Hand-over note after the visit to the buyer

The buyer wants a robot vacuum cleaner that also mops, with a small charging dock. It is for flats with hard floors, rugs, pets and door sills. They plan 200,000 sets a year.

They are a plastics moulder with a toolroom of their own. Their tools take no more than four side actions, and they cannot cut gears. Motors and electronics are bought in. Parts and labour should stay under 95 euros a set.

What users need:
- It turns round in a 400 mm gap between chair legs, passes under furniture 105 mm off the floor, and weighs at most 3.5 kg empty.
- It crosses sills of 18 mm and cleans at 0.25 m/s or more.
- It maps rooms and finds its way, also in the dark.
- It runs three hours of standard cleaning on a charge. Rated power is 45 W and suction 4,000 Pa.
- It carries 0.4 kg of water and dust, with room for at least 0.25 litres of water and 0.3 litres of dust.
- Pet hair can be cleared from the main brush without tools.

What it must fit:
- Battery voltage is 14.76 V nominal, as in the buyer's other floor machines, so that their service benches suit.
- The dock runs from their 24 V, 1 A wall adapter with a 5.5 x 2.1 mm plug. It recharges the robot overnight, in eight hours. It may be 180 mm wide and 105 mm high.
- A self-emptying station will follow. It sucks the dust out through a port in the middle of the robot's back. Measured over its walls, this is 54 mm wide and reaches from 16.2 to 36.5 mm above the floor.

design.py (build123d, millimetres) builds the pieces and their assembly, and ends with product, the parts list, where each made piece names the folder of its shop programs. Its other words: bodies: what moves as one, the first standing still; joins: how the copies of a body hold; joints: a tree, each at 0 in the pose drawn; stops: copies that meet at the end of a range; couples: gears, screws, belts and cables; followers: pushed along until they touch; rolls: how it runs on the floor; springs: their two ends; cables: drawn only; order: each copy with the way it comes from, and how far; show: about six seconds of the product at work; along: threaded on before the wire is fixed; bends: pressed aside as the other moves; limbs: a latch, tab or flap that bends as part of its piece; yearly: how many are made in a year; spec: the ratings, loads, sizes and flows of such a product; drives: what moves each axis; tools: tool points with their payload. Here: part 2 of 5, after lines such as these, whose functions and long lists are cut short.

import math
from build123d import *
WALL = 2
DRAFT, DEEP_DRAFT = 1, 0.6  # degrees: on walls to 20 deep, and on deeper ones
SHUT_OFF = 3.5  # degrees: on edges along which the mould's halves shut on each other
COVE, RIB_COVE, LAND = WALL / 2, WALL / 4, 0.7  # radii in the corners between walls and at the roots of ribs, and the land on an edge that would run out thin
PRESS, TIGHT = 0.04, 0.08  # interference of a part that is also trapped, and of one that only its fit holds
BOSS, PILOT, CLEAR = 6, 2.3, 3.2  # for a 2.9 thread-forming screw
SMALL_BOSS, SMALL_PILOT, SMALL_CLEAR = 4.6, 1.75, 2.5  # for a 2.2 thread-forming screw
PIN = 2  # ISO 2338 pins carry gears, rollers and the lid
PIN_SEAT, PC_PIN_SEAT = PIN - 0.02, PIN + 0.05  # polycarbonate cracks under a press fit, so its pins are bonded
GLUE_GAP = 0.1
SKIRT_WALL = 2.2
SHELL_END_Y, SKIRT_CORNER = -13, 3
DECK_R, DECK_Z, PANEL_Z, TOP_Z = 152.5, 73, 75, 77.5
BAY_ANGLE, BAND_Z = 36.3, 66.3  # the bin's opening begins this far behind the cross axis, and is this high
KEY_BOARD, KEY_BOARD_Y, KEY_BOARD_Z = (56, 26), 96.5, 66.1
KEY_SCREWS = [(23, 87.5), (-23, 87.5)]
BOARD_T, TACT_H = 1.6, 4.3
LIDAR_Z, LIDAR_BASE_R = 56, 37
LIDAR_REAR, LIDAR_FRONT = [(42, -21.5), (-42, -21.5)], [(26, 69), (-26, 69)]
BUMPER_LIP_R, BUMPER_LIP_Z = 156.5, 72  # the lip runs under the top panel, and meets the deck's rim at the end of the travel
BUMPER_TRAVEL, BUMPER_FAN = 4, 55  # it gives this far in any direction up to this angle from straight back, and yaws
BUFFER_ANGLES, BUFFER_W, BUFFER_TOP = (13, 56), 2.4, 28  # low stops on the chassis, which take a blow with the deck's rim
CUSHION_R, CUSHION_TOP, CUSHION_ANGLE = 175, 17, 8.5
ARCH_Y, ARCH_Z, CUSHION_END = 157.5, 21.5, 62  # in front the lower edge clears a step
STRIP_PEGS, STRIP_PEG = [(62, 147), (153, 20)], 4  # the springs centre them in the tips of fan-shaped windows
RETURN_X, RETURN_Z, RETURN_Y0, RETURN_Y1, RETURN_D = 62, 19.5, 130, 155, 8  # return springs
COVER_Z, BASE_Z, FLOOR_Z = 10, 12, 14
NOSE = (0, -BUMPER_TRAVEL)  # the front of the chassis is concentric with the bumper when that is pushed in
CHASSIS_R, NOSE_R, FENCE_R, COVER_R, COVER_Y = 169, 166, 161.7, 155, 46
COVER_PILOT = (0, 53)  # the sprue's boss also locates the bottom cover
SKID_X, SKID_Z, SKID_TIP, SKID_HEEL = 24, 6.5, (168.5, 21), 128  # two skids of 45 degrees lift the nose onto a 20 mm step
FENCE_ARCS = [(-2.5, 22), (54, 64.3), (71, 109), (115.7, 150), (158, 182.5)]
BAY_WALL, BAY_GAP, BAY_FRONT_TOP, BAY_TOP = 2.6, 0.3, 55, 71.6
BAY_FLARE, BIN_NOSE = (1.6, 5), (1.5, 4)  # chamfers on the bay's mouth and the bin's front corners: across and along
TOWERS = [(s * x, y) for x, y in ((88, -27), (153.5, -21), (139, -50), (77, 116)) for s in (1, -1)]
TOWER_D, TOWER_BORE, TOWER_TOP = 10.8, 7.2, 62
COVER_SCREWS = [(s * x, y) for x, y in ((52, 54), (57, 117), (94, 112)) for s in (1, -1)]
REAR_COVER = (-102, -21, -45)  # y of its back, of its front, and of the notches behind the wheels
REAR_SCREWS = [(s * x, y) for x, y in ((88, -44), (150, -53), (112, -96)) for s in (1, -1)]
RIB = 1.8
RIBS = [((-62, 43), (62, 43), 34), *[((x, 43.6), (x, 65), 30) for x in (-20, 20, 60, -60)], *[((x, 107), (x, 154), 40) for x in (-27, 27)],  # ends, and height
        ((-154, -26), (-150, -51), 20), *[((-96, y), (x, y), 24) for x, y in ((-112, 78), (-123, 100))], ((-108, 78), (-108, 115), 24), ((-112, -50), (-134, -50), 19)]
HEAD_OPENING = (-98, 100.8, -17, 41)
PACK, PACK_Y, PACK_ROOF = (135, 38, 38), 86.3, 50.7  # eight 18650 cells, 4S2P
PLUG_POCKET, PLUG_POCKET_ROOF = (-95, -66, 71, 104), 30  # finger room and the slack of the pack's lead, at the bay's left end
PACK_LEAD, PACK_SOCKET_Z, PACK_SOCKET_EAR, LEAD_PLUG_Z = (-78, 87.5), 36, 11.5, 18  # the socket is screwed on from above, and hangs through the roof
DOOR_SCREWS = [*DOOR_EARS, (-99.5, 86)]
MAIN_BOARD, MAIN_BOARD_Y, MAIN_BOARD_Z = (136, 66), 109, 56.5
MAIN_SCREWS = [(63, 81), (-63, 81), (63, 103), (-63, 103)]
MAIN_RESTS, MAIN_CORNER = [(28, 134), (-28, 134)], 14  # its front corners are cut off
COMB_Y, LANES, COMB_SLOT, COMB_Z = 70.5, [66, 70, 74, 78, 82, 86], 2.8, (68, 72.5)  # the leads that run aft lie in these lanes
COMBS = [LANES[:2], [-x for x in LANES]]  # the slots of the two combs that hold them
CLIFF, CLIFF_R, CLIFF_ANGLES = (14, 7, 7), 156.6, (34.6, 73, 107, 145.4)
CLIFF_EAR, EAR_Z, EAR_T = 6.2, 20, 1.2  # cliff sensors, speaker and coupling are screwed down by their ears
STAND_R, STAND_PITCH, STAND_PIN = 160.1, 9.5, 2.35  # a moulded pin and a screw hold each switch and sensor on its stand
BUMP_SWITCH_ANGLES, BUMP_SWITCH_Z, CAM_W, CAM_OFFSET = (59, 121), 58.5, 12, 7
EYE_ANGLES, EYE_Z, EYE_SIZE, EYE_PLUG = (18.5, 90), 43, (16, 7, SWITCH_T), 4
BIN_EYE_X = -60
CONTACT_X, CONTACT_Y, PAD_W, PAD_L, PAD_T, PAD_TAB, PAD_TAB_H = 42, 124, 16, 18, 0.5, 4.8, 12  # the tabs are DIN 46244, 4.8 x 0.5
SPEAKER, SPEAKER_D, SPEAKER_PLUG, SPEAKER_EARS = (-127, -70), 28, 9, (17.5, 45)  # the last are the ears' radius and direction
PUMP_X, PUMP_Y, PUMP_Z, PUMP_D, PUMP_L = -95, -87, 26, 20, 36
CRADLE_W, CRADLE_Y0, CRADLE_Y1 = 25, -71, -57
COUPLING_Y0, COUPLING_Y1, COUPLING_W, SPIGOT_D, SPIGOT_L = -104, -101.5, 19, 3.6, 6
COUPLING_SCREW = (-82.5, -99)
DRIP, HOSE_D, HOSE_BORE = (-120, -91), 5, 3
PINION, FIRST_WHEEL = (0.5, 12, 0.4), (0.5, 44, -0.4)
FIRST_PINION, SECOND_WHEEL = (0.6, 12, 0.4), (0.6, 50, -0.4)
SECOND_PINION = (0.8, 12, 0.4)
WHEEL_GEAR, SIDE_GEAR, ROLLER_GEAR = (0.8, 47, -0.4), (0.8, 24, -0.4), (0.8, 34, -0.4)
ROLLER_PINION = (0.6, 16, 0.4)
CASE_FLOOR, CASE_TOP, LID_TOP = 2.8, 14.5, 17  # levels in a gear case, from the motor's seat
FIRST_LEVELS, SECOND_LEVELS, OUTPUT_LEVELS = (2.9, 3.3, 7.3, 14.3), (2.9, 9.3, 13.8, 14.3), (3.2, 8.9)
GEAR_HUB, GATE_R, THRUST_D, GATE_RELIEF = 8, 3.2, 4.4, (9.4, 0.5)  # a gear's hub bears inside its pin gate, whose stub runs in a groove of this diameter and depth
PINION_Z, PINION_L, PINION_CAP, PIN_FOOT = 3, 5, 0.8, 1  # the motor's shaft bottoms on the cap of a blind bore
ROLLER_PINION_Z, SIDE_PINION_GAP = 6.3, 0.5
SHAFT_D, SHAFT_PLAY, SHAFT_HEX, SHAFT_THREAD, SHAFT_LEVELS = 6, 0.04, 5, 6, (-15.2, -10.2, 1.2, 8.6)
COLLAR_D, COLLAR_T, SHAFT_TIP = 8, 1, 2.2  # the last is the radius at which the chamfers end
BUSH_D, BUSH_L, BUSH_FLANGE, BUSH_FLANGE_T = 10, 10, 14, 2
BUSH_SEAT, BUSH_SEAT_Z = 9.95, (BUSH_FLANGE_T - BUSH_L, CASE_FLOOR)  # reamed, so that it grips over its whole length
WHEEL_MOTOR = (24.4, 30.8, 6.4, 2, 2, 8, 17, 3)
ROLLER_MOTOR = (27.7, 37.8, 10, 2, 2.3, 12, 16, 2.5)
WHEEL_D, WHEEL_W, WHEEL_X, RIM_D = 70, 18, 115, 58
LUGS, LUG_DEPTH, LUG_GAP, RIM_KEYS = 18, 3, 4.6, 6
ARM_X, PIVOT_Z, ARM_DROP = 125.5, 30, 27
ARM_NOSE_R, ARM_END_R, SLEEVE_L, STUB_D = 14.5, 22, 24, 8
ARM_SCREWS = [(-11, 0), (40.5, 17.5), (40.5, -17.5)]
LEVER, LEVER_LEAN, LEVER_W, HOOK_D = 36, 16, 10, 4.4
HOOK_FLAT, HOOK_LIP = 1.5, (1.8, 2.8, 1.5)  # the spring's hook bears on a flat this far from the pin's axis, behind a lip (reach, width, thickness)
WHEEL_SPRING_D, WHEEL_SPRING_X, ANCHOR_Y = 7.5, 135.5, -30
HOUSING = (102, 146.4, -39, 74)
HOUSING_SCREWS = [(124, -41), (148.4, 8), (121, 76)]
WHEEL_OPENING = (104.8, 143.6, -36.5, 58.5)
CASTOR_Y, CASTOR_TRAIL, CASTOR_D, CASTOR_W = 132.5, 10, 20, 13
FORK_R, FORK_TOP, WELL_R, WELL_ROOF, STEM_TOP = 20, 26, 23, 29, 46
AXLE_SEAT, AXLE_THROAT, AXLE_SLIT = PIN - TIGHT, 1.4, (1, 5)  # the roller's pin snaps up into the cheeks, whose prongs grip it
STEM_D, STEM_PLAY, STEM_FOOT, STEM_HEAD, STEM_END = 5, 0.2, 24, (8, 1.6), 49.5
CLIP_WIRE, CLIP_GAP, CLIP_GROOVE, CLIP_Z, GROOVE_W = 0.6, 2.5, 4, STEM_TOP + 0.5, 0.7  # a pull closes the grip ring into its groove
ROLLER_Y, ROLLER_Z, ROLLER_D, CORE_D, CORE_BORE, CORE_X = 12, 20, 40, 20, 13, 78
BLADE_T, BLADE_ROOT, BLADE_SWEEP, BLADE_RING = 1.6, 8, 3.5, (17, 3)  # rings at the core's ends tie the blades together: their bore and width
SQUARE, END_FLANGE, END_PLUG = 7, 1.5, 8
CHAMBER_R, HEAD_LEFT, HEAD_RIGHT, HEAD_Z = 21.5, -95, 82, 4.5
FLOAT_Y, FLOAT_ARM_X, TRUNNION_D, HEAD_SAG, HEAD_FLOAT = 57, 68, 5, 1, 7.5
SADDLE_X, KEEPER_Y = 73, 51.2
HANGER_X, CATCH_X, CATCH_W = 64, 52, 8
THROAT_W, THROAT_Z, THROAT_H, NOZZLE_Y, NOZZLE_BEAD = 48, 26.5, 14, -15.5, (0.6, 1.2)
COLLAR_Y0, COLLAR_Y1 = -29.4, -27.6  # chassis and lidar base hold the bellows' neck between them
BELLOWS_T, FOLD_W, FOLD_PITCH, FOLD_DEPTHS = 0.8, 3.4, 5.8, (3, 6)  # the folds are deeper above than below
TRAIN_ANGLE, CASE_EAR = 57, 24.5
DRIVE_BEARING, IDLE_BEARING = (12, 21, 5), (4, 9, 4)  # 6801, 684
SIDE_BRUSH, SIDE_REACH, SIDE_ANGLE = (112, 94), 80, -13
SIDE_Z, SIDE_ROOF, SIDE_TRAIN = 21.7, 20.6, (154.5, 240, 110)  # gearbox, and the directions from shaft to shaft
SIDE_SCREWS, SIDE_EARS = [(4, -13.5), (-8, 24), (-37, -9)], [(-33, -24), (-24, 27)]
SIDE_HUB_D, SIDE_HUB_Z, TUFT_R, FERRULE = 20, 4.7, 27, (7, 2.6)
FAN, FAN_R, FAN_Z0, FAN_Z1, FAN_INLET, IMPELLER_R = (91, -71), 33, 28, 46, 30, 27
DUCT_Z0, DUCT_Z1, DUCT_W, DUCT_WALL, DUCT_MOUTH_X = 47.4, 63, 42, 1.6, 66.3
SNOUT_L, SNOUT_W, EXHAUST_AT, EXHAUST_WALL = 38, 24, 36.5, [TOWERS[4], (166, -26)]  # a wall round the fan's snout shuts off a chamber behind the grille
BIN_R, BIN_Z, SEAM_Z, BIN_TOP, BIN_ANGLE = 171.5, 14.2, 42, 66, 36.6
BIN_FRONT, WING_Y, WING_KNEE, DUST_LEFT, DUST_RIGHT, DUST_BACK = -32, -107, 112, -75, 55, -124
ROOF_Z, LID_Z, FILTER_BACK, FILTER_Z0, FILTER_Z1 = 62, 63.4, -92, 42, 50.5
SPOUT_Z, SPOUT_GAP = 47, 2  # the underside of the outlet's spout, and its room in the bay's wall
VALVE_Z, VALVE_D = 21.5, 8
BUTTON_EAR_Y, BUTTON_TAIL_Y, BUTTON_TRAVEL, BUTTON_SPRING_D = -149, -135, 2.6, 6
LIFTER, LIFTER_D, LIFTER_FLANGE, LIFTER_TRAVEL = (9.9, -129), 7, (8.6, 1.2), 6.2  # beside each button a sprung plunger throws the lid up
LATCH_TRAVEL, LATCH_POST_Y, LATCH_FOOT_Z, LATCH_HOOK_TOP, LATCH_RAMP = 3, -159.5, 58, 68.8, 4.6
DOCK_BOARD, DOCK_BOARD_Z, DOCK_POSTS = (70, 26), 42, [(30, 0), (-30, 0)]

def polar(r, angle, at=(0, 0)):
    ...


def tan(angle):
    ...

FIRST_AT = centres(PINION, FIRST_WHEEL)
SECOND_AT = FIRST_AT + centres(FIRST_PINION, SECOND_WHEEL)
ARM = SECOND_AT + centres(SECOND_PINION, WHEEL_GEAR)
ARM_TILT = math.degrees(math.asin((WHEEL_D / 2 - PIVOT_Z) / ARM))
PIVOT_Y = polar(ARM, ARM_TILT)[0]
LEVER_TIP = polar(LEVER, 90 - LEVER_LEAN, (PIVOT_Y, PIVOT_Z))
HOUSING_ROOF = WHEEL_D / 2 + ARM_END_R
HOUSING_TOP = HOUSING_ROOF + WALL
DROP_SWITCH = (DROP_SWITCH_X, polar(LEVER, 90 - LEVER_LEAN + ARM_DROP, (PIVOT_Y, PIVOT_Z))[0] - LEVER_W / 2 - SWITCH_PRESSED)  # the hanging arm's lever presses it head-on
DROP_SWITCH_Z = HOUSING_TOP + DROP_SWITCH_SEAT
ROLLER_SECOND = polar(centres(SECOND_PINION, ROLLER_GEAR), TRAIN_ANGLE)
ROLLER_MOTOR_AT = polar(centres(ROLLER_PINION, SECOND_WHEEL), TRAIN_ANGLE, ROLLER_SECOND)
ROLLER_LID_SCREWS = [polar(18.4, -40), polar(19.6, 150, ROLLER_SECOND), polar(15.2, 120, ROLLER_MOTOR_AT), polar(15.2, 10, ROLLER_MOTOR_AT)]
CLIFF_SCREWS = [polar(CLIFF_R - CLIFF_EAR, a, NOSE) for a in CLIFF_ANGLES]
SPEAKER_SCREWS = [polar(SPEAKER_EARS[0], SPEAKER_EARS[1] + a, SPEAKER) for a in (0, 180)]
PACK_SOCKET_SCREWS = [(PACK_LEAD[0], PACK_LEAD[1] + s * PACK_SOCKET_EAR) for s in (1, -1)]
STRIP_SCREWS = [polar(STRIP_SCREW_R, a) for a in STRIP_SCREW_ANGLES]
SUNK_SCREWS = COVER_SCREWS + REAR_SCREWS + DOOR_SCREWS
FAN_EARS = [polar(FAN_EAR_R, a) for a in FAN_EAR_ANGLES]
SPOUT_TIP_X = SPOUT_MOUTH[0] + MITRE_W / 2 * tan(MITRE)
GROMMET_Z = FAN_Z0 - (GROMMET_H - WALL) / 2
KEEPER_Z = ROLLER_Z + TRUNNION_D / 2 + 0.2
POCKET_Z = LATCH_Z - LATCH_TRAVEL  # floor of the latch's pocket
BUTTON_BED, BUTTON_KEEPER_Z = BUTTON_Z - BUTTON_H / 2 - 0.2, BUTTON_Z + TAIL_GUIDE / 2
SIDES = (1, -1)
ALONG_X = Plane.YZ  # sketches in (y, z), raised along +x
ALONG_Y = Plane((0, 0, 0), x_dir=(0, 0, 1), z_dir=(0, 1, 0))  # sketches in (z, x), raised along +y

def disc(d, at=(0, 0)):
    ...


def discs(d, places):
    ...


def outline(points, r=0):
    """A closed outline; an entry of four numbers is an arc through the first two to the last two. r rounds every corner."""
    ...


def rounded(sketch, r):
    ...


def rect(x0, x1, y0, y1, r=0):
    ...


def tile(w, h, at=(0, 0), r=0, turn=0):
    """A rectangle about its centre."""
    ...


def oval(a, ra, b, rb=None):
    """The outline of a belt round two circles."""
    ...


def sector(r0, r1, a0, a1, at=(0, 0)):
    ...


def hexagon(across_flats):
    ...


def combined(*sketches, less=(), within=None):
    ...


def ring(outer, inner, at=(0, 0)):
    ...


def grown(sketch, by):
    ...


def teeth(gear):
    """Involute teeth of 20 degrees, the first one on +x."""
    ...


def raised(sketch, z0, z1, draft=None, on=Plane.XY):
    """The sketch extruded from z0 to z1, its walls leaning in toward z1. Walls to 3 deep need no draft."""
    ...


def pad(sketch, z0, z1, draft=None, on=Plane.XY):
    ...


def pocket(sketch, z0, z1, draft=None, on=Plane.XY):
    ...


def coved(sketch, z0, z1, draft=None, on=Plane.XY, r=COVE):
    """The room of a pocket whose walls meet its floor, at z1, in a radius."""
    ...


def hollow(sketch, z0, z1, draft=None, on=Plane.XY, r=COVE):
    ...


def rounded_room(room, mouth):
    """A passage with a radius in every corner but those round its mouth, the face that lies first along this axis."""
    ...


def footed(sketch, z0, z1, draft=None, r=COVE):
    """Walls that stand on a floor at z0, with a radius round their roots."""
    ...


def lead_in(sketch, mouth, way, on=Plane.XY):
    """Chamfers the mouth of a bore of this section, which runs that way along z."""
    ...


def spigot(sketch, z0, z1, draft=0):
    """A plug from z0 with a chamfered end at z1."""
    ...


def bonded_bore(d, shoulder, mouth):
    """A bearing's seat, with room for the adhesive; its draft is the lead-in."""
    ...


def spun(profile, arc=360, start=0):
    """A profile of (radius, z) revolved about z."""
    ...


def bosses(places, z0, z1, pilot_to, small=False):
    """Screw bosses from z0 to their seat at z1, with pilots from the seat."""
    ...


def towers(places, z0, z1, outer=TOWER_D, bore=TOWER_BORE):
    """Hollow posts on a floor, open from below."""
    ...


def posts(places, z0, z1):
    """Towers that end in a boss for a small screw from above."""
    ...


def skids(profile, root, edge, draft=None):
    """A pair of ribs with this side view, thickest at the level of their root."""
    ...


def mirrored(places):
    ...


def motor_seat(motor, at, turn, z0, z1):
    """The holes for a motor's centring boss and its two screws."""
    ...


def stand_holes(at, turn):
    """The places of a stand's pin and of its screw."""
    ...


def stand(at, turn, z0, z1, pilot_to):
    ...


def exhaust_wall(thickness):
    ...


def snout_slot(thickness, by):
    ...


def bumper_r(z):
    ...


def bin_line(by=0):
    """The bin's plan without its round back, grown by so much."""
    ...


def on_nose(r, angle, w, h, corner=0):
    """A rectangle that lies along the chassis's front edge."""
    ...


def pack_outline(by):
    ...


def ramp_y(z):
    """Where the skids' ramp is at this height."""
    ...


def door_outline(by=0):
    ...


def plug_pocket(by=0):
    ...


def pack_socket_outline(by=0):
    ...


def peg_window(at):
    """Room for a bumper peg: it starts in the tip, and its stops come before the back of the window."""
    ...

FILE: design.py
def corner_cuts(corners, across, along):
    """Triangles that take these corners off; each corner comes with the ways in x and y in which its two faces run."""
    return Sketch([outline([(x - u, y - v * along / across), (x + u * (across + 1), y - v * along / across), (x - u, y + v * along * (across + 1) / across)]) for (x, y), (u, v) in corners])


def bellows_notch(by=0):
    """The lower half of the seat for the bellows' neck, open upward."""
    w = THROAT_W / 2 + WALL + BELLOWS_T + by
    return combined(throat_section(WALL + BELLOWS_T + by), outline([(THROAT_Z, -w), (DECK_Z, -w - 0.8), (DECK_Z, w + 0.8), (THROAT_Z, w)]))


SOUND_HOLES = [SPEAKER, *[polar(4.8, 60 * k, SPEAKER) for k in range(6)], *[polar(9.4, 30 * k + 15, SPEAKER) for k in range(12)]]
BIN_EYE = (BIN_EYE_X, BIN_FRONT + BAY_GAP + 3.6)
STANDS = [(polar(STAND_R, a, NOSE), a - 90 + 180 * (a > 90), z) for angles, z in ((BUMP_SWITCH_ANGLES, BUMP_SWITCH_Z), (EYE_ANGLES, EYE_Z)) for a in angles] + [(BIN_EYE, 180, EYE_Z)]  # the left switch lies upside down
PADS = mirrored([(CONTACT_X, CONTACT_Y)])

def make_chassis():
    x0, x1, y0, y1 = WHEEL_OPENING
    shifted = lambda at, places: [(at[0] + x, at[1] + y) for x, y in places]
    buffer_r = lambda z: bumper_r(z) - SKIRT_WALL - BUMPER_TRAVEL
    sill = bin_line(BAY_GAP - COVE - 0.2)  # the floor carries the root of the bay's wall
    plan = combined(disc(2 * NOSE_R, NOSE), combined(disc(2 * CHASSIS_R), within=rect(-200, 200, -200, SHELL_END_Y)), *[oval((x, y), STRIP_PEG / 2 + 2.4, (x, y - 5), 9) for x, y in mirrored(STRIP_PEGS[:1])],
                    less=[rect(-40, 40, ramp_y(BASE_Z) - 0.2, 200), combined(sill, within=rect(-200, 200, -250, WING_Y + BAY_GAP - COVE - 0.2)), combined(sill, less=[rect(DUST_LEFT - 5, DUST_RIGHT + 5, -250, 0)]),
                          discs(SMALL_BOSS + 2 * BUMPER_TRAVEL + 0.8, mirrored(STRIP_SCREWS))])
    with BuildPart() as chassis:
        pad(plan, BASE_Z, FLOOR_Z)

        # the tall walls: the castor's well, the bin's bay, the exhaust chamber, and the fence behind the bumper
        footed(disc(2 * WELL_R, (0, CASTOR_Y)), FLOOR_Z, WELL_ROOF + WALL)
        flares = corner_cuts([((DUST_LEFT - BAY_GAP, WING_Y + BAY_GAP), (-1, 1)), ((DUST_RIGHT + BAY_GAP, WING_Y + BAY_GAP), (1, 1))], *BAY_FLARE)
        footed(rounded(combined(bin_line(BAY_GAP + BAY_WALL), less=[bin_line(BAY_GAP), flares], within=disc(2 * CHASSIS_R - 12)), COVE + 0.1), FLOOR_Z, BAY_TOP)
        footed(exhaust_wall(BAY_WALL), FLOOR_Z, BAY_TOP)
        footed(Sketch([rounded(sector(FENCE_R - BAY_WALL / 2, FENCE_R + BAY_WALL / 2, a0, a1, NOSE), COVE) for a0, a1 in FENCE_ARCS]), FLOOR_Z, BUMPER_LIP_Z)
        pocket(sector(CHASSIS_R - 0.1, CHASSIS_R + 10, -BAY_ANGLE, -6), FLOOR_Z, DECK_Z, -DEEP_DRAFT)  # the exhaust wall ends at the shell
        pocket(combined(disc(2 * CUSHION_R), less=[plan]), FLOOR_Z, FLOOR_Z + COVE + 0.2)  # the roots end with the floor

        # in the bay, gaps for the bin's spout and the pump, and a collar for the bellows
        pocket(rect(DUST_LEFT, DUST_RIGHT, BIN_FRONT - 2, BIN_FRONT + 5), DECK_Z, BAY_FRONT_TOP, DEEP_DRAFT)
        pocket(tile(2 * LIDAR_REAR[0][0] + 14, 10, (0, BIN_FRONT)), DECK_Z, FLOOR_Z)
        footed(rect(-LIDAR_REAR[0][0] - 9, LIDAR_REAR[0][0] + 9, COLLAR_Y0, COLLAR_Y1), FLOOR_Z, THROAT_Z + THROAT_H, DEEP_DRAFT, RIB_COVE)
        pocket(bellows_notch(), COLLAR_Y0 - 1, COLLAR_Y1 + 1, 0, ALONG_Y)
        pocket(rect(DUST_RIGHT - 5, SPOUT_TIP_X + SPOUT_GAP, WING_Y - 2, FAN[1] + DUCT_W / 2 + 4), DECK_Z, DUCT_Z0 - 2.5)
        pocket(tile(VALVE_D + 7, 10, (PUMP_X, WING_Y)), DECK_Z, FLOOR_Z)
        pocket(tile(EYE_SIZE[0] + 2, 10, (BIN_EYE_X, BIN_FRONT)), DECK_Z, EYE_Z)
        guide, ends = DUST_LEFT + 0.1, (WING_Y + BAY_FLARE[1] + 1, BIN_FRONT - 2)  # a ramped land keeps the bin against the duct's seal
        pad(outline([(guide - 1, ends[0]), (guide, ends[0] + 12), (guide, ends[1] - 4), (guide - 1, ends[1]), (guide - WALL, ends[1]), (guide - WALL, ends[0])]), FLOOR_Z, SEAM_Z + 4)

        # gaps in the exhaust chamber's wall
        pocket(snout_slot(6, 0.4), FAN_Z0 - 0.4, DECK_Z, -DEEP_DRAFT)
        pocket(disc(BOSS + 0.6, EXHAUST_WALL[0]), TOWER_TOP, DECK_Z, -DEEP_DRAFT)  # the shell's boss fills this gap

        # on the fence, the bumper's low stops and the stands for switches and sensors
        fins = [tile(20, BUFFER_W, polar(FENCE_R + 7.5, a), turn=a) for angle in BUFFER_ANGLES for a in (angle, 180 - angle)]
        pad(combined(*fins, less=[disc(2 * FENCE_R, NOSE)], within=disc(2 * buffer_r(BASE_Z))), BASE_Z, BUFFER_TOP, DRAFT)
        for at, turn, z in STANDS[:-1]:
            pocket(tile(21.5, 12, at, turn=turn), DECK_Z, z)
        for at, turn, z in STANDS:
            pad(tile(STAND_PITCH, BAY_WALL, at, turn=turn), FLOOR_Z, z)
            stand(at, turn, FLOOR_Z, z, z - 8)
        pad(Sketch([on_nose(CLIFF_R, a, CLIFF[0] + 4.2, CLIFF[1] + 4.2, 1) for a in CLIFF_ANGLES]), FLOOR_Z, EAR_Z)
        bosses(CLIFF_SCREWS, FLOOR_Z, EAR_Z, FLOOR_Z - 0.4, small=True)
        pocket(Sketch([on_nose(CLIFF_R, a, CLIFF[0] + 0.6, CLIFF[1] + 0.6) for a in CLIFF_ANGLES]), EAR_Z, FLOOR_Z)
        pocket(Sketch([on_nose(CLIFF_R, a, CLIFF[0] - 2, CLIFF[1] - 2) for a in CLIFF_ANGLES]), BASE_Z, FLOOR_Z)
        for side in SIDES:  # cradles of the bumper's springs
            x = side * RETURN_X
            pad(combined(rect(x - 6, x + 6, RETURN_Y0 - WALL, RETURN_Y0 + 8), less=[tile(RETURN_D + 0.3, 40, (x, RETURN_Y0 + 20))]), FLOOR_Z, RETURN_Z + 5, DEEP_DRAFT)
            pad(rect(x - 1, x + 1, RETURN_Y0 - 1, RETURN_Y0 + 8), FLOOR_Z, RETURN_Z - RETURN_D / 2)
        stop_y = math.sqrt(buffer_r(ARCH_Z) ** 2 - (SKID_X + WALL / 2) ** 2)  # above the ramps the skids are the front stops
        add(skids([(155, BASE_Z), (ramp_y(BASE_Z), BASE_Z), (SKID_TIP[0], SKID_TIP[1] - 0.4), SKID_TIP, (stop_y, SKID_TIP[1]), (stop_y - 0.1, BUFFER_TOP), (155, BUFFER_TOP)], BASE_Z, BUFFER_TOP))

        # ribs, then battery bay and castor well, both open from below
        for a, b, top in RIBS:
            footed(oval(a, RIB / 2, b), FLOOR_Z, top, DEEP_DRAFT, RIB_COVE)
        pad(Sketch([rect(min(xs) - 3.4, max(xs) + 3.4, COMB_Y - BAY_WALL / 2, COMB_Y + BAY_WALL / 2) for xs in COMBS]), FLOOR_Z, COMB_Z[1])
        pocket(Sketch([tile(COMB_SLOT, 4, (x, COMB_Y)) for xs in COMBS for x in xs]), COMB_Z[1], COMB_Z[0])
        footed(pack_outline(WALL), FLOOR_Z, PACK_ROOF + WALL)
        footed(plug_pocket(WALL), FLOOR_Z, PLUG_POCKET_ROOF + WALL, DEEP_DRAFT)
        bosses(PACK_SOCKET_SCREWS, PLUG_POCKET_ROOF + WALL, PACK_SOCKET_Z, PLUG_POCKET_ROOF, small=True)
        hollow(pack_outline(0), BASE_Z, PACK_ROOF)
        hollow(plug_pocket(), BASE_Z, PLUG_POCKET_ROOF)
        pocket(pack_socket_outline(0.2), PLUG_POCKET_ROOF, PLUG_POCKET_ROOF + WALL)
        footed(disc(STEM_D + 5, (0, CASTOR_Y)), WELL_ROOF + WALL, STEM_TOP)
        hollow(disc(2 * (WELL_R - WALL), (0, CASTOR_Y)), BASE_Z, WELL_ROOF)
        pocket(disc(STEM_D + STEM_PLAY, (0, CASTOR_Y)), WELL_ROOF, STEM_TOP, 0)
        for mouth, way in ((WELL_ROOF, 1), (STEM_TOP, -1)):  # the chamfers close the castor's ring as it goes in and comes out
            lead_in(disc(STEM_D + STEM_PLAY, (0, CASTOR_Y)), mouth, way)

        # towers for the shell, posts for lidar and main board, bosses for the drives and the cover
        towers(TOWERS, FLOOR_Z, TOWER_TOP)
        pocket(discs(CLEAR, TOWERS), TOWER_TOP - WALL, TOWER_TOP)
        posts(LIDAR_REAR, FLOOR_Z, LIDAR_Z)
        bosses(LIDAR_FRONT, PACK_ROOF + WALL, LIDAR_Z, PACK_ROOF, small=True)
        bosses(MAIN_SCREWS, PACK_ROOF + WALL, MAIN_BOARD_Z, PACK_ROOF, small=True)
        pad(Sketch([tile(6.4, 2.4, at) for at in MAIN_RESTS]), FLOOR_Z, MAIN_BOARD_Z)
        bosses(shifted(FAN, FAN_EARS), FLOOR_Z, GROMMET_Z, FLOOR_Z)
        bosses(shifted(SIDE_BRUSH, SIDE_EARS), FLOOR_Z, SIDE_Z, BASE_Z)
        pad(discs(BOSS, SUNK_SCREWS), FLOOR_Z, FLOOR_Z + 6)
        pocket(discs(PILOT, SUNK_SCREWS), BASE_Z, FLOOR_Z + 6, DEEP_DRAFT)

        # saddles for the wheel arms and the head, and the ledges that the head hangs on
        for side in SIDES:
            for x, d in ((HOUSING[0] + WALL / 2, 2 * ARM_NOSE_R), (HOUSING[1] - WALL / 2, STUB_D)):
                pad(tile(WALL, d - 0.8, (side * x, PIVOT_Y)), FLOOR_Z, PIVOT_Z - d / 4, DEEP_DRAFT)
                pocket(disc(d + 0.2, (PIVOT_Y, PIVOT_Z)), side * x - WALL, side * x + WALL, 0, ALONG_X)
            pad(rect(side * SADDLE_X - 1.5, side * SADDLE_X + 1.5, KEEPER_Y, FLOAT_Y + 5), FLOOR_Z, KEEPER_Z)
            bosses([(side * SADDLE_X, KEEPER_Y)], FLOOR_Z, KEEPER_Z, BASE_Z)
            pocket(oval((FLOAT_Y, ROLLER_Z), TRUNNION_D / 2 + 0.1, (FLOAT_Y, ROLLER_Z + 10), TRUNNION_D / 2 + 0.3), side * SADDLE_X - 2, side * SADDLE_X + 2, 0, ALONG_X)
            pad(tile(12, WALL, (side * HANGER_X, HEAD_OPENING[2] - WALL / 2)), FLOOR_Z, ROLLER_Z - (FLOAT_Y - HEAD_OPENING[2] + WALL) * tan(HEAD_SAG))

        # speaker seat, pump ribs, and the collar in which the hose passes through to the mop
        pad(disc(SPEAKER_D + 0.4, SPEAKER), FLOOR_Z, EAR_Z)
        pad(oval(SPEAKER_SCREWS[0], RIB / 2, SPEAKER_SCREWS[1]), FLOOR_Z, EAR_Z - 1)
        bosses([*SPEAKER_SCREWS, COUPLING_SCREW], FLOOR_Z, EAR_Z, FLOOR_Z - 0.4, small=True)
        pocket(disc(SPEAKER_D - 3.4, SPEAKER), EAR_Z, FLOOR_Z)
        pocket(discs(3, SOUND_HOLES), BASE_Z, FLOOR_Z)
        pad(combined(rect(PUMP_X - CRADLE_W / 2 - 1.8, PUMP_X + CRADLE_W / 2 + 1.8, CRADLE_Y0 - 1.8, CRADLE_Y1 + 1.8), less=[rect(PUMP_X - CRADLE_W / 2, PUMP_X + CRADLE_W / 2, CRADLE_Y0, CRADLE_Y1)]), FLOOR_Z, FLOOR_Z + 1.8)
        pad(Sketch([rect(PUMP_X + s * CRADLE_W / 2, PUMP_X + s * (CRADLE_W / 2 + RIB), CRADLE_Y0, CRADLE_Y1) for s in SIDES]), FLOOR_Z + RIB, PUMP_Z, DEEP_DRAFT)
        pad(Sketch([rect(PUMP_X + s * 6, PUMP_X + s * (6 + RIB), COUPLING_Y1, COUPLING_Y1 + 6) for s in SIDES]), FLOOR_Z, VALVE_Z)  # they back the coupling
        pad(disc(HOSE_D + 3, DRIP), FLOOR_Z, FLOOR_Z + 7)
        pocket(disc(HOSE_D - 0.3, DRIP), FLOOR_Z + 7, BASE_Z, DEEP_DRAFT)

        # pedestals for the charging pads, which stand through the bottom cover
        pad(Sketch([*[tile(PAD_W + 1, PAD_L + 4, at, 1) for at in PADS], disc(7, COVER_PILOT)]), BASE_Z, COVER_Z)
        pocket(Sketch([tile(PAD_W - 3, PAD_L - 6, at, 1) for at in PADS]), FLOOR_Z, BASE_Z)
        pocket(Sketch([tile(PAD_TAB + GLUE_GAP, 1.3, (x, y + s * (PAD_L / 2 - 0.6))) for x, y in PADS for s in SIDES]), COVER_Z, FLOOR_Z, 0)

        # openings in the floor
        under_bellows = rect(-THROAT_W / 2 - 9, THROAT_W / 2 + 9, COLLAR_Y1, 0)
        pocket(Sketch([combined(rect(*HEAD_OPENING, 2), under_bellows).face(), rect(x0, x1, y0, y1, 2), rect(-x1, -x0, y0, y1, 2), disc(BUSH_FLANGE + 0.6, SIDE_BRUSH), *map(peg_window, mirrored(STRIP_PEGS))]), BASE_Z, FLOOR_Z + COVE + 0.2, 0)
        pocket(discs(CLEAR, mirrored(HOUSING_SCREWS)), BASE_Z, FLOOR_Z)
    return chassis.part


def make_bottom_cover():
    notches = [rect(s * HEAD_OPENING[1], s * 200, 0, WHEEL_OPENING[3] + 0.5) for s in SIDES]
    plan = rounded(combined(disc(2 * COVER_R, NOSE), within=rect(-200, 200, COVER_Y, 200), less=notches), 3)
    with BuildPart() as cover:
        pad(plan, COVER_Z, BASE_Z)
        chamfer(cover.faces().sort_by(Axis.Z)[0].edges(), 0.8)
        add(skids([(SKID_HEEL, BASE_Z), (SKID_HEEL, COVER_Z), (SKID_HEEL + 4, SKID_Z), (ramp_y(SKID_Z), SKID_Z), (ramp_y(BASE_Z) - 0.5, BASE_Z - 0.5), (ramp_y(BASE_Z) - 0.5, BASE_Z)], BASE_Z, SKID_Z))
        pocket(door_outline(0.2), COVER_Z, BASE_Z)
        pocket(Sketch([on_nose(CLIFF_R, a, CLIFF[0], CLIFF[1] + 1, 1.5) for a in CLIFF_ANGLES]), COVER_Z, BASE_Z)
        pocket(oval((0, CASTOR_Y), WELL_R - WALL, (0, COVER_R + 5), 12), COVER_Z, BASE_Z)
        pocket(oval(SIDE_BRUSH, SIDE_HUB_D / 2 + 1, polar(CLIFF_R + 6, CLIFF_ANGLES[0] + 1, NOSE), 9), COVER_Z, BASE_Z)
        pocket(discs(7, mirrored(HOUSING_SCREWS[2:])), COVER_Z, BASE_Z)
        pocket(Sketch([*[tile(PAD_W + 1.6, PAD_L + 4.6, at, 1.3) for at in PADS], disc(7.2, COVER_PILOT)]), COVER_Z, BASE_Z)
        with Locations(*[Location((x, y, COVER_Z), (180, 0, 0)) for x, y in COVER_SCREWS]):
            CounterSinkHole(CLEAR / 2, 2.75, counter_sink_angle=90)
    return cover.part


def make_battery_door():
    with BuildPart() as door:
        pad(door_outline(), COVER_Z, BASE_Z)
        with Locations(*[Location((x, y, COVER_Z), (180, 0, 0)) for x, y in DOOR_SCREWS]):
            CounterSinkHole(CLEAR / 2, 2.75, counter_sink_angle=90)
    return door.part


def make_rear_cover():
    back, front, notch = REAR_COVER
    plan = rounded(combined(disc(2 * (CHASSIS_R - 2)), within=rect(-200, 200, back, front), less=[rect(s * HOUSING[0], s * 200, notch, 0) for s in SIDES]), 3)
    with BuildPart() as cover:
        pad(plan, COVER_Z, BASE_Z)
        chamfer(cover.faces().sort_by(Axis.Z)[0].edges(), 0.8)
        pocket(Sketch([disc(7, DRIP), *discs(3, SOUND_HOLES).faces()]), COVER_Z, BASE_Z)
        with Locations(*[Location((x, y, COVER_Z), (180, 0, 0)) for x, y in REAR_SCREWS]):
            CounterSinkHole(CLEAR / 2, 2.75, counter_sink_angle=90)
    return cover.part


def make_charging_pad():
    half, r = PAD_L / 2, PAD_T
    with BuildPart() as contact:
        pad(combined(rect(-half, half, 0, PAD_TAB_H + 5, r + PAD_T), less=[rect(PAD_T - half, half - PAD_T, PAD_T, PAD_TAB_H + 9, r), rect(-PAD_L, PAD_L, PAD_TAB_H, 20)]), -PAD_TAB / 2, PAD_TAB / 2, 0, ALONG_X)
        pad(tile(PAD_W, PAD_L - 3, r=2), 0, PAD_T)
    return contact.part


def make_pack_pad():
    with BuildPart() as foam:
        pad(tile(80, 26, r=3), 0, 1)
    return foam.part


def board(size, holes, at_y=0):
    with BuildPart() as laminate:
        pad(tile(*size, r=3), 0, BOARD_T)
        pocket(discs(SMALL_CLEAR - 0.1, [(x, y - at_y) for x, y in holes]), 0, BOARD_T)
    return laminate.part


def main_outline():
    w, h, a = MAIN_BOARD[0] / 2, MAIN_BOARD[1] / 2, MAIN_CORNER
    return [(-w, -h), (w, -h), (w, h - a), (w - a, h), (a - w, h), (-w, h - a)]


def make_main_board():
    with BuildPart() as laminate:
        pad(outline(main_outline()), 0, BOARD_T)
        pocket(discs(SMALL_CLEAR - 0.1, [(x, y - MAIN_BOARD_Y) for x, y in MAIN_SCREWS]), 0, BOARD_T)
    return laminate.part


def make_key_board():
    return board(KEY_BOARD, KEY_SCREWS, KEY_BOARD_Y)


def make_dock_board():
    return board(DOCK_BOARD, DOCK_POSTS)


# ---- Gears and shafts
def cored(gear, hub, z0, z1):
    """Cores a wheel from both sides, between its hub and its rim, down to a web."""
    rim = gear[0] * (gear[1] - 2.5 + 2 * gear[2]) - 3.4
    middle = (z0 + z1) / 2
    pocket(ring(rim, hub), z0, middle - 1)
    pocket(ring(rim, hub), z1, middle + 1)


def gate_relief(at, face, way):
    """The groove round a gear's pin, sunk that way into the face on which its hub bears."""
    across, depth = GATE_RELIEF
    pocket(ring(across, THRUST_D, at), face, face + way * depth)


def pinion(gear, shaft, depth, length):
    with BuildPart() as wheel:
        pad(teeth(gear), 0, length, 0)
        pocket(disc(shaft - PRESS), 0, depth, 0)
        lead_in(disc(shaft - PRESS), 0, 1)
    return wheel.part


def make_motor_pinion():
    return pinion(PINION, WHEEL_MOTOR[4], PINION_L, PINION_L + PINION_CAP)


def make_roller_pinion():
    return pinion(ROLLER_PINION, ROLLER_MOTOR[4], ROLLER_MOTOR[5] - ROLLER_PINION_Z, SECOND_LEVELS[2] - ROLLER_PINION_Z)


def make_first_gear():
    foot, under, over, top = FIRST_LEVELS
    with BuildPart() as gear:
        pad(teeth(FIRST_WHEEL), under, over, 0)
        cored(FIRST_WHEEL, 9.2, under, over)
        pad(teeth(FIRST_PINION), over, top, 0)
        pad(disc(GEAR_HUB), under, foot)
        pocket(disc(PIN + 0.1), foot, top, 0)
    return gear.part


def make_second_gear():
    foot, under, over, top = SECOND_LEVELS
    with BuildPart() as gear:
        pad(teeth(SECOND_WHEEL), under, over, 0)
        cored(SECOND_WHEEL, 12.2, under, over)
        pocket(ring(12.4, GEAR_HUB), over, under + 2)
        pad(teeth(SECOND_PINION), under, foot, 0)
        pad(disc(GEAR_HUB), over, top)
        pocket(disc(PIN + 0.1), foot, top, 0)
    return gear.part


def make_wheel_gear():
    under, over = OUTPUT_LEVELS
    with BuildPart() as gear:
        pad(teeth(WHEEL_GEAR), under, over, 0)
        cored(WHEEL_GEAR, BUSH_D, under, over)
        pad(disc(BUSH_D - 0.6), under, SHAFT_LEVELS[2])
        pad(disc(BUSH_D), over, LID_TOP - 0.5, DEEP_DRAFT)  # journal in the lid
        pocket(disc(SHAFT_D + 0.4), LID_TOP, SHAFT_LEVELS[3])
        pocket(hexagon(SHAFT_HEX - PRESS), SHAFT_LEVELS[2], SHAFT_LEVELS[3], 0)
        lead_in(hexagon(SHAFT_HEX - PRESS), SHAFT_LEVELS[2], 1)
    return gear.part


def make_side_gear():
    under, over = OUTPUT_LEVELS[0], SHAFT_LEVELS[3]  # flush with its shaft, so that the stub of its gate passes under the second gear
    with BuildPart() as gear:
        pad(teeth(SIDE_GEAR), under, over, 0)
        cored(SIDE_GEAR, BUSH_D - 0.6, under, over)
        pad(disc(BUSH_D - 0.6), under, SHAFT_LEVELS[2])
        pocket(hexagon(SHAFT_HEX - PRESS), SHAFT_LEVELS[2], over, 0)
        lead_in(hexagon(SHAFT_HEX - PRESS), SHAFT_LEVELS[2], 1)
    return gear.part


def make_roller_gear():
    under, over, bore = OUTPUT_LEVELS[0] + 0.9, OUTPUT_LEVELS[1], DRIVE_BEARING[0]
    with BuildPart() as gear:
        pad(teeth(ROLLER_GEAR), under, over, 0)
        cored(ROLLER_GEAR, bore + 1.6, under, over)
        pad(disc(bore + 1.6), under, DRIVE_BEARING[2] - WALL)
        spigot(disc(bore + PRESS), DRIVE_BEARING[2] - WALL, -WALL)
        pad(disc(4), over, LID_TOP - 0.2, DEEP_DRAFT)  # journal in the lid
        pocket(tile(SQUARE + 0.3, SQUARE + 0.3, r=0.6), -WALL, over - WALL, DEEP_DRAFT)  # the roller's socket
        lead_in(tile(SQUARE + 0.3, SQUARE + 0.3, r=0.6), -WALL, 1)
    return gear.part


def make_output_shaft():
    """Hexagons at both ends carry the torque, the collar keeps it in its bush, and an M3 screw in the outer end holds wheel or brush."""
    end, neck, shoulder, top = SHAFT_LEVELS
    with BuildPart() as shaft:
        pad(disc(SHAFT_D - SHAFT_PLAY), neck, shoulder, 0)
        pad(disc(COLLAR_D), shoulder - COLLAR_T, shoulder)
        pad(hexagon(SHAFT_HEX), end, top, 0)
        add(spun([(0, end), (SHAFT_TIP, end), (COLLAR_D, end + COLLAR_D - SHAFT_TIP), (COLLAR_D, top - COLLAR_D + SHAFT_TIP), (SHAFT_TIP, top), (0, top)]), mode=Mode.INTERSECT)  # chamfers
        add(spun([(0, end), (1.5, end), (1.5, end + SHAFT_THREAD), (1.25, end + SHAFT_THREAD), (1.25, end + SHAFT_THREAD + 2), (0, end + SHAFT_THREAD + 2.75)]), mode=Mode.SUBTRACT)
    return shaft.part


# ---- Wheel modules
def arm_outline(by=0):
    return oval((0, 0), ARM_NOSE_R + by, (ARM, 0), ARM_END_R + by)


ARM_PINS = [(FIRST_AT, 0), (SECOND_AT, 0)]


def bush_boss(at):
    pad(disc(BUSH_FLANGE + 0.3, at), 0, BUSH_SEAT_Z[0])
    pocket(disc(BUSH_SEAT, at), *BUSH_SEAT_Z, 0)
    lead_in(disc(BUSH_SEAT, at), BUSH_SEAT_Z[0], 1)


HOOK_PIN = polar(LEVER, 90 + LEVER_LEAN - ARM_TILT)
ON_HOOK_PIN = Location((*HOOK_PIN, 0), 180 + LEVER_LEAN - ARM_TILT)  # +x points away from the spring


def under_hook_lip():
    """The room for the spring's hook, open through a notch in the lever."""
    _, width, thickness = HOOK_LIP
    top = CASE_TOP - thickness
    notch = raised(tile(LEVER_W, width + 0.2), top, 0, -SHUT_OFF)
    return (notch & raised(rect(HOOK_FLAT, LEVER_W, -LEVER_W, LEVER_W), top, 0, -DEEP_DRAFT)).moved(ON_HOOK_PIN)


def make_left_arm():
    tip, (reach, width, thickness) = HOOK_PIN, HOOK_LIP
    with BuildPart() as arm:
        pad(arm_outline(), 0, CASE_TOP, DEEP_DRAFT)
        pad(oval((0, 0), LEVER_W / 2, tip), 0, 3)  # the spring's lever
        pad(oval((0, 0), 1.5, tip), 3, 6)
        pad(disc(HOOK_D, tip), 3, CASE_TOP, DEEP_DRAFT)
        pad(rect(0, HOOK_FLAT + reach, -width / 2, width / 2).moved(ON_HOOK_PIN), CASE_TOP - thickness, CASE_TOP)  # the lip keeps the spring's hook on
        add(under_hook_lip(), mode=Mode.SUBTRACT)
        hollow(arm_outline(-1.8), CASE_TOP, CASE_FLOOR, DEEP_DRAFT)
        bosses(ARM_SCREWS, CASE_FLOOR, CASE_TOP, CASE_FLOOR + 2, small=True)
        pad(disc(2 * ARM_NOSE_R), 0, -SLEEVE_L)  # the sleeve round the motor is the inner pivot
        pocket(disc(WHEEL_MOTOR[0] + 0.9), -SLEEVE_L, 0)
        motor_seat(WHEEL_MOTOR, (0, 0), 90, 0, CASE_FLOOR)
        bush_boss((ARM, 0))
        pocket(discs(PIN_SEAT, ARM_PINS), CASE_FLOOR, PIN_FOOT)
        gate_relief(ARM_PINS[0], CASE_FLOOR, -1)
    return arm.part


def make_right_arm():
    with BuildPart() as arm:
        add(mirror(make_left_arm(), Plane.XZ, mode=Mode.PRIVATE))
    return arm.part


def gear_lid(plan, screws, pins):
    pad(plan, CASE_TOP, LID_TOP)
    pocket(discs(SMALL_CLEAR, screws), CASE_TOP, LID_TOP)
    pocket(discs(SMALL_BOSS, screws), LID_TOP, CASE_TOP + 1.2)
    pad(discs(PIN + 2.4, pins), LID_TOP, LID_TOP + 0.9)  # blind seats trap the pins
    pocket(discs(PIN_SEAT, pins), CASE_TOP, LID_TOP)
    gate_relief(pins[-1], CASE_TOP, 1)


def make_arm_lid():
    with BuildPart() as lid:
        gear_lid(combined(arm_outline(-0.1), discs(SMALL_BOSS + 2.2, ARM_SCREWS)), ARM_SCREWS, ARM_PINS)
        pad(disc(STUB_D), LID_TOP, HOUSING[1] - ARM_X)  # the outer pivot
        pocket(disc(STUB_D - 3.6), HOUSING[1] - ARM_X, LID_TOP)
        pad(disc(BUSH_D + 4, (ARM, 0)), CASE_TOP, OUTPUT_LEVELS[1] + 2.6)
        pocket(disc(BUSH_D + 0.1, (ARM, 0)), OUTPUT_LEVELS[1] + 2.6, LID_TOP, DEEP_DRAFT)
    return lid.part

def rim_outline():
    return combined(disc(RIM_D), *[tile(2.4, 4, polar(RIM_D / 2, 360 * k / RIM_KEYS), turn=360 * k / RIM_KEYS) for k in range(RIM_KEYS)])


HUB_Z = WHEEL_X - WHEEL_W / 2 - ARM_X  # the wheel's inner face, from the arm


def make_wheel_hub():
    end, neck = SHAFT_LEVELS[:2]
    with BuildPart() as hub:
        pad(rim_outline(), HUB_Z, HUB_Z + WHEEL_W, DEEP_DRAFT)
        hollow(disc(RIM_D - 2 * WALL - 0.4), HUB_Z + WHEEL_W, HUB_Z + WALL, DEEP_DRAFT)
        footed(disc(11), HUB_Z + WALL, neck)
        with PolarLocations(0, RIM_KEYS):
            pad(rect(5, RIM_D / 2 - 1.5, -0.8, 0.8), HUB_Z + WALL, neck - 0.5)
        pocket(hexagon(SHAFT_HEX + 0.05), neck, end, 0)
        lead_in(hexagon(SHAFT_HEX + 0.05), neck, -1)
        pocket(disc(CLEAR), HUB_Z, end, 0)
        pocket(disc(6.6), HUB_Z, end - 1.8)
    return hub.part


def make_tyre():
    """Moulded over the hub. Its grooves run right across, so that they hook on the edge of a step."""
    middle = HUB_Z + WHEEL_W / 2
    grooves = [tile(2 * LUG_DEPTH, LUG_GAP, polar(WHEEL_D / 2, a), 1, a) for a in (360 * (k + 0.5) / LUGS - ARM_TILT for k in range(LUGS))]
    with BuildPart() as tyre:
        for side in SIDES:
            pad(combined(disc(WHEEL_D), less=grooves), middle, middle + side * WHEEL_W / 2, DEEP_DRAFT)
        pocket(rim_outline(), HUB_Z, HUB_Z + WHEEL_W, DEEP_DRAFT)
    return tyre.part


def housing_room():
    x0, x1, y0, y1 = HOUSING
    return coved(rect(x0 + WALL, x1 - WALL, y0 + WALL, y1 - WALL, 2), FLOOR_Z, HOUSING_ROOF)


def pivot_slots():
    """Open downward; the chassis's saddles close them."""
    return [raised(oval((PIVOT_Y, PIVOT_Z), d / 2, (PIVOT_Y, 0), d / 2 + PIVOT_Z * tan(SHUT_OFF)), x - 3, x + 3, 0, ALONG_X) for x, d in ((HOUSING[0] + 1, 2 * ARM_NOSE_R - 0.2), (HOUSING[1] - 1, STUB_D + 0.2))]


def pivot_tongues():
    """What of the slots lies within faces that lean out from their crowns."""
    x0, x1, y0, y1 = HOUSING
    crowns = (PIVOT_Z + ARM_NOSE_R, PIVOT_Z + STUB_D / 2 + 0.2)
    leaning = lambda crown: raised(grown(rect(x0, x1, y0 - 10, y1 + 10), (crown - FLOOR_Z) * tan(SHUT_OFF)), FLOOR_Z, crown + 1, SHUT_OFF)
    return [slot & leaning(crown) for slot, crown in zip(pivot_slots(), crowns)]


def make_right_housing():
    x0, x1, y0, y1 = HOUSING
    fall = ARM_DROP - LEVER_LEAN
    stop = PIVOT_Y - (HOUSING_TOP - PIVOT_Z) * tan(fall) - LEVER_W / 2 / polar(1, fall)[0]  # the lever meets the slot's end when the wheel hangs
    hood = lambda by, left, right: raised(disc(WHEEL_D + by, (0, WHEEL_D / 2)), x0, x1, 0, ALONG_X) & raised(rect(left, right, y0, y1), HOUSING_ROOF - 1, DECK_Z)
    with BuildPart() as housing:
        pad(rect(*HOUSING, 4), FLOOR_Z, HOUSING_TOP)
        add(hood(5.4, x0 + 1, ARM_X + 1.6))
        pad(discs(BOSS + 0.2, HOUSING_SCREWS), FLOOR_Z, FLOOR_Z + 9)
        add([housing_room(), rounded_room(hood(2.4, x0 + 2.8, ARM_X - 0.2), Axis.Z), *pivot_slots()], mode=Mode.SUBTRACT)
        pocket(discs(PILOT, HOUSING_SCREWS), FLOOR_Z, FLOOR_Z + 9, DEEP_DRAFT)
        pocket(rect(ARM_X - 0.6, ARM_X + 7, stop, y1 - WALL - 0.2), HOUSING_ROOF, HOUSING_TOP)
        pocket(rect(ARM_X - 0.6, ARM_X + CASE_TOP + 0.6, LEVER_TIP[0] - 8, y1 - WALL - 0.2), HOUSING_ROOF, HOUSING_TOP)
        pad(disc(HOOK_D, (WHEEL_SPRING_X, ANCHOR_Y)), HOUSING_TOP, DECK_Z - 0.6, DEEP_DRAFT)  # the deck keeps the spring's hook on
        pad(rect(WHEEL_SPRING_X - 1, WHEEL_SPRING_X + 1, ANCHOR_Y - 7.5, ANCHOR_Y), HOUSING_TOP, LEVER_TIP[1] - 1)  # the hook lies on this rib, and bears on the back of the post
        pad(disc(SMALL_BOSS + 0.2, stand_holes(DROP_SWITCH, 0)[1]), HOUSING_ROOF, HOUSING_ROOF - 4)
        stand(DROP_SWITCH, 0, HOUSING_TOP, DROP_SWITCH_Z, HOUSING_ROOF - 4)
    return housing.part


def make_left_housing():
    with BuildPart() as housing:
        add(mirror(make_right_housing(), Plane.YZ, mode=Mode.PRIVATE))
    return housing.part


def coil(outer, wire, length):
    with BuildPart() as spring:
        pad(ring(outer, outer - 2 * wire), 0, length, 0)
    return spring.part


SPRINGS = {  # outside diameter, wire, fitted length
    "wheel": (WHEEL_SPRING_D, 0.9, LEVER_TIP[0] - ANCHOR_Y + HOOK_D),  # inside its hooks
    "bumper": (RETURN_D, 0.5, RETURN_Y1 - RETURN_Y0),
    "latch": (7.6, 0.6, LATCH_FOOT_Z - WALL - POCKET_Z),
    "lid": (4.5, 0.4, LID_Z - LIFTER_FLANGE[1] - BUTTON_BED),
    "button": (BUTTON_SPRING_D, 0.5, DUST_BACK - 0.1 - BUTTON_TAIL_Y),
}


def make_wheel_spring():
    return coil(*SPRINGS["wheel"])


def make_bumper_spring():
    return coil(*SPRINGS["bumper"])


def make_latch_spring():
    return coil(*SPRINGS["latch"])


def make_button_spring():
    return coil(*SPRINGS["button"])


def make_lid_spring():
    return coil(*SPRINGS["lid"])


# ---- Castor
def axle_keyhole():
    """A seat for the pin, open below through a narrow throat; a slit above it lets the prongs spring."""
    (y, z), (slit_w, slit_l), half = (-CASTOR_TRAIL, CASTOR_D / 2), AXLE_SLIT, AXLE_THROAT / 2
    throat = outline([(y - half, z), (y - half, z - 1.2), (y - half - 1.2, z - 4), (y + half + 1.2, z - 4), (y + half, z - 1.2), (y + half, z)])
    return combined(disc(AXLE_SEAT, (y, z)), throat, oval((y, z), slit_w / 2, (y, z + slit_l)))


def roller_notch():
    return raised(rect(-CASTOR_W / 2 - 4, CASTOR_W / 2 + 4, -FORK_R - 1, -CASTOR_TRAIL), BASE_Z + 1, CASTOR_D + 1, SHUT_OFF)


def make_castor_fork():
    axle, skirt = CASTOR_D / 2, BASE_Z + 1
    with BuildPart() as fork:
        pad(disc(2 * FORK_R), skirt, FORK_TOP)
        hollow(disc(2 * (FORK_R - 1.8)), skirt, STEM_FOOT)
        add(roller_notch(), mode=Mode.SUBTRACT)
        pad(disc(STEM_D + 3), FORK_TOP, WELL_ROOF)
        cheek = outline([(-CASTOR_TRAIL - 2.6, axle - 3), (-CASTOR_TRAIL + 2.6, axle - 3), (-CASTOR_TRAIL + 3.2, axle + 3), (4, STEM_FOOT), (-CASTOR_TRAIL - 4, STEM_FOOT)])
        for side in SIDES:
            add(raised(cheek, -FORK_R, FORK_R, 0, ALONG_X) & raised(tile(2.9, 40, (side * (CASTOR_W / 2 + 1.85), 0)), STEM_FOOT, 0, DEEP_DRAFT))
        pocket(axle_keyhole(), -CASTOR_W, CASTOR_W, 0, ALONG_X)
        pocket(disc(STEM_D - PRESS), STEM_FOOT, WELL_ROOF, 0)
        lead_in(disc(STEM_D - PRESS), STEM_FOOT, 1)
    return fork.part


def make_castor_roller():
    r, w = CASTOR_D / 2, CASTOR_W / 2
    with BuildPart() as roller:
        add(spun([(PIN / 2 + 0.1, -w), (r - 1.5, -w), (r, 0, r - 1.5, w), (PIN / 2 + 0.1, w)]))
        for side in SIDES:
            pocket(ring(CASTOR_D - 6, 6), side * w, side)
    return roller.part


def make_castor_stem():
    with BuildPart() as stem:
        pad(disc(STEM_D), STEM_FOOT, STEM_END, 0)
        chamfer(stem.edges().sort_by(Axis.Z)[-1], 0.5)
        pad(disc(STEM_HEAD[0]), STEM_FOOT, STEM_FOOT - STEM_HEAD[1])
        pocket(ring(STEM_D + 1, CLIP_GROOVE), CLIP_Z, CLIP_Z + GROOVE_W)
    return stem.part


# ---- Floating head
def chamber_section(r, lean):
    """Round above the roller's axis; the walls below lean out by lean."""
    foot = r + lean * (ROLLER_Z - HEAD_Z) * tan(DEEP_DRAFT)
    return outline([(ROLLER_Y + foot, HEAD_Z), (ROLLER_Y + r, ROLLER_Z), (ROLLER_Y, ROLLER_Z + r, ROLLER_Y - r, ROLLER_Z), (ROLLER_Y - foot, HEAD_Z)])


def throat_section(by):
    return tile(THROAT_H + 2 * by, THROAT_W + 2 * by, (THROAT_Z, 0), 3 + by)


def throat():
    return raised(throat_section(0), NOZZLE_Y, ROLLER_Y - 6, DRAFT, ALONG_Y)


def head_end_holes():
    ears = [(ROLLER_Y + s * CASE_EAR, ROLLER_Z) for s in SIDES]
    return [raised(disc(DRIVE_BEARING[1] + 4.2, (ROLLER_Y, ROLLER_Z)), HEAD_RIGHT, HEAD_RIGHT - 3, 0, ALONG_X), *raised(discs(SMALL_PILOT, ears), HEAD_RIGHT, HEAD_RIGHT - 5.5, DEEP_DRAFT, ALONG_X).solids()]


def make_brush_head():
    outer = CHAMBER_R + WALL
    lift = math.radians(HEAD_FLOAT)
    stop = ROLLER_Z + (LIDAR_Z - ROLLER_Z - (FLOAT_Y - ROLLER_Y) * math.sin(lift)) / math.cos(lift)  # it meets the lidar's base at the top of the float
    with BuildPart() as head:
        pad(chamber_section(outer, -1), HEAD_LEFT, HEAD_RIGHT, 0, ALONG_X)
        for z in (HEAD_Z, ROLLER_Z + outer):  # draft on the closed end
            pocket(rect(HEAD_LEFT - 5, HEAD_LEFT, -50, 50), ROLLER_Z, z, -DEEP_DRAFT)
        pad(throat_section(WALL), ROLLER_Y - 8, NOZZLE_Y, 0, ALONG_Y)
        pad(throat_section(WALL + NOZZLE_BEAD[0]), NOZZLE_Y + NOZZLE_BEAD[1], NOZZLE_Y, 15, ALONG_Y)  # the bellows snaps over this bead
        pad(discs(SMALL_BOSS + 0.4, [(ROLLER_Y + s * CASE_EAR, ROLLER_Z) for s in SIDES]), HEAD_RIGHT, HEAD_RIGHT - 7, 0, ALONG_X)
        pad(rect(15, 17, ROLLER_Y, ROLLER_Y + 6), ROLLER_Z + CHAMBER_R, stop)
        for side in SIDES:
            for way in SIDES:
                pad(rect(side * FLOAT_ARM_X - 1.8, side * FLOAT_ARM_X + 1.8, ROLLER_Y + CHAMBER_R - 1, FLOAT_Y + 4), ROLLER_Z, ROLLER_Z + way * 4)
                pad(tile(CATCH_W, 3, (side * CATCH_X, ROLLER_Y + way * (outer - 0.5))), ROLLER_Z, ROLLER_Z - WALL)  # ledges for the guard's catches
            pad(disc(TRUNNION_D, (FLOAT_Y, ROLLER_Z)), side * FLOAT_ARM_X, side * (SADDLE_X + 2), 0, ALONG_X)
            pad(disc(TRUNNION_D + 1.4, (FLOAT_Y, ROLLER_Z)), side * FLOAT_ARM_X, side * (SADDLE_X - 1.7), 0, ALONG_X)
            pad(rect(side * HANGER_X - 4, side * HANGER_X + 4, HEAD_OPENING[2] - WALL - 1, ROLLER_Y - CHAMBER_R), ROLLER_Z, ROLLER_Z + 2.5)  # hooks that limit the drop
        room = raised(chamber_section(CHAMBER_R, 1), HEAD_LEFT, HEAD_RIGHT, 0, ALONG_X) & raised(rect(HEAD_LEFT + 1.6, HEAD_RIGHT - 1.7, -50, 50), HEAD_Z, ROLLER_Z + outer)
        add([rounded_room(room, Axis.Z), throat(), *head_end_holes()], mode=Mode.SUBTRACT)
    return head.part


def make_pivot_cap():
    """Shuts a saddle over the head's trunnion; z = 0 lies on the saddle, the origin at the screw."""
    reach = FLOAT_Y - KEEPER_Y
    with BuildPart() as cap:
        pad(combined(disc(BOSS), rect(-1.5, 1.5, 0, reach + 5)), 0, WALL + 0.4)
        pad(tile(3, TRUNNION_D, (0, reach)), 0, -1.4)
        pocket(disc(TRUNNION_D + 0.2, (reach, ROLLER_Z - KEEPER_Z)), -2, 2, 0, ALONG_X)
        pocket(disc(CLEAR), 0, WALL + 0.4)
    return cap.part


def roller_case_outline(by=0):
    return combined(oval((0, 0), 16.6 + by, ROLLER_SECOND, 17.8 + by), oval(ROLLER_SECOND, 17.8 + by, ROLLER_MOTOR_AT, 13.5 + by))


def make_roller_case():
    ears, (_, outside, width) = [(s * CASE_EAR, 0) for s in SIDES], DRIVE_BEARING
    with BuildPart() as case:
        pad(roller_case_outline(), 0, CASE_TOP, DEEP_DRAFT)
        pad(oval(ears[0], 3.2, ears[1]), 0, WALL)
        pocket(roller_case_outline(-1.8), CASE_TOP, CASE_FLOOR, DEEP_DRAFT)
        bosses(ROLLER_LID_SCREWS, 0, CASE_TOP, CASE_FLOOR + 2, small=True)
        pad(disc(outside + 4), 0, -WALL)  # pilot in the head's end wall
        pad(disc(outside + 3), CASE_FLOOR, width - WALL + 0.9)
        bonded_bore(outside, width - WALL, -WALL)
        pocket(disc(outside - 2), 0, width, 0)
        pocket(discs(SMALL_CLEAR, ears), 0, WALL)
        motor_seat(ROLLER_MOTOR, ROLLER_MOTOR_AT, TRAIN_ANGLE + 90, 0, CASE_FLOOR)
        pocket(disc(PIN_SEAT, ROLLER_SECOND), CASE_FLOOR, PIN_FOOT)
    return case.part


def make_roller_lid():
    with BuildPart() as lid:
        gear_lid(combined(roller_case_outline(-0.1), discs(SMALL_BOSS + 2.2, ROLLER_LID_SCREWS)), ROLLER_LID_SCREWS, [ROLLER_SECOND])
        pocket(disc(4.05), CASE_TOP, LID_TOP)
    return lid.part


def vee(thickness, reach=CORE_X):
    """A blade's plan: a chevron that draws the dirt to the throat."""
    t, s = thickness / 2, BLADE_SWEEP
    end = s * (2 * reach / CORE_X - 1)
    return outline([(-reach, end - t), (0, -s - t), (reach, end - t), (reach, end + t), (0, -s + t), (-reach, end + t)])


def core_bores():
    return [raised(combined(disc(CORE_BORE), within=tile(CORE_BORE - 1.5, 20, turn=45)), side * CORE_X, side, DEEP_DRAFT, ALONG_X) for side in SIDES]


def core_grooves():
    """Two key the rubber blades, and two take the bristle strips with their adhesive."""
    return [raised(vee(BLADE_T + k % 2 * GLUE_GAP / 2, CORE_X - BLADE_RING[1]), BLADE_ROOT - 0.5, CORE_D, 0).rotate(Axis.X, 90 * k) for k in range(4)]


def blade_rings():
    return [raised(ring(CORE_D, BLADE_RING[0]), side * CORE_X, side * (CORE_X - BLADE_RING[1]), 0, ALONG_X) for side in SIDES]


def make_roller_core():
    with BuildPart() as core:
        pad(disc(CORE_D), -CORE_X, CORE_X, 0, ALONG_X)
        add(core_bores() + core_grooves() + blade_rings(), mode=Mode.SUBTRACT)
    return core.part


def make_roller_blade():
    """Both blades and their rings are moulded over the core in one shot."""
    reach = CORE_X - BLADE_RING[1]
    with BuildPart() as rubber:
        add(blade_rings())
        for turn in (0, 180):
            add(raised(vee(BLADE_T, reach), BLADE_ROOT - 0.5, ROLLER_D / 2, 0).rotate(Axis.X, turn))
        add(raised(disc(ROLLER_D), -CORE_X, CORE_X, 0, ALONG_X), mode=Mode.INTERSECT)
    return rubber.part


def make_bristle_strip():
    reach = CORE_X - BLADE_RING[1] - GLUE_GAP
    with BuildPart() as strip:
        pad(vee(BLADE_T, reach), BLADE_ROOT - 0.5, CORE_D / 2 + 0.5, 0)
        pad(vee(2 * BLADE_T, reach), CORE_D / 2 + 0.5, ROLLER_D / 2, 0)
        add(raised(disc(ROLLER_D), -CORE_X, CORE_X, 0, ALONG_X), mode=Mode.INTERSECT)
    return strip.part
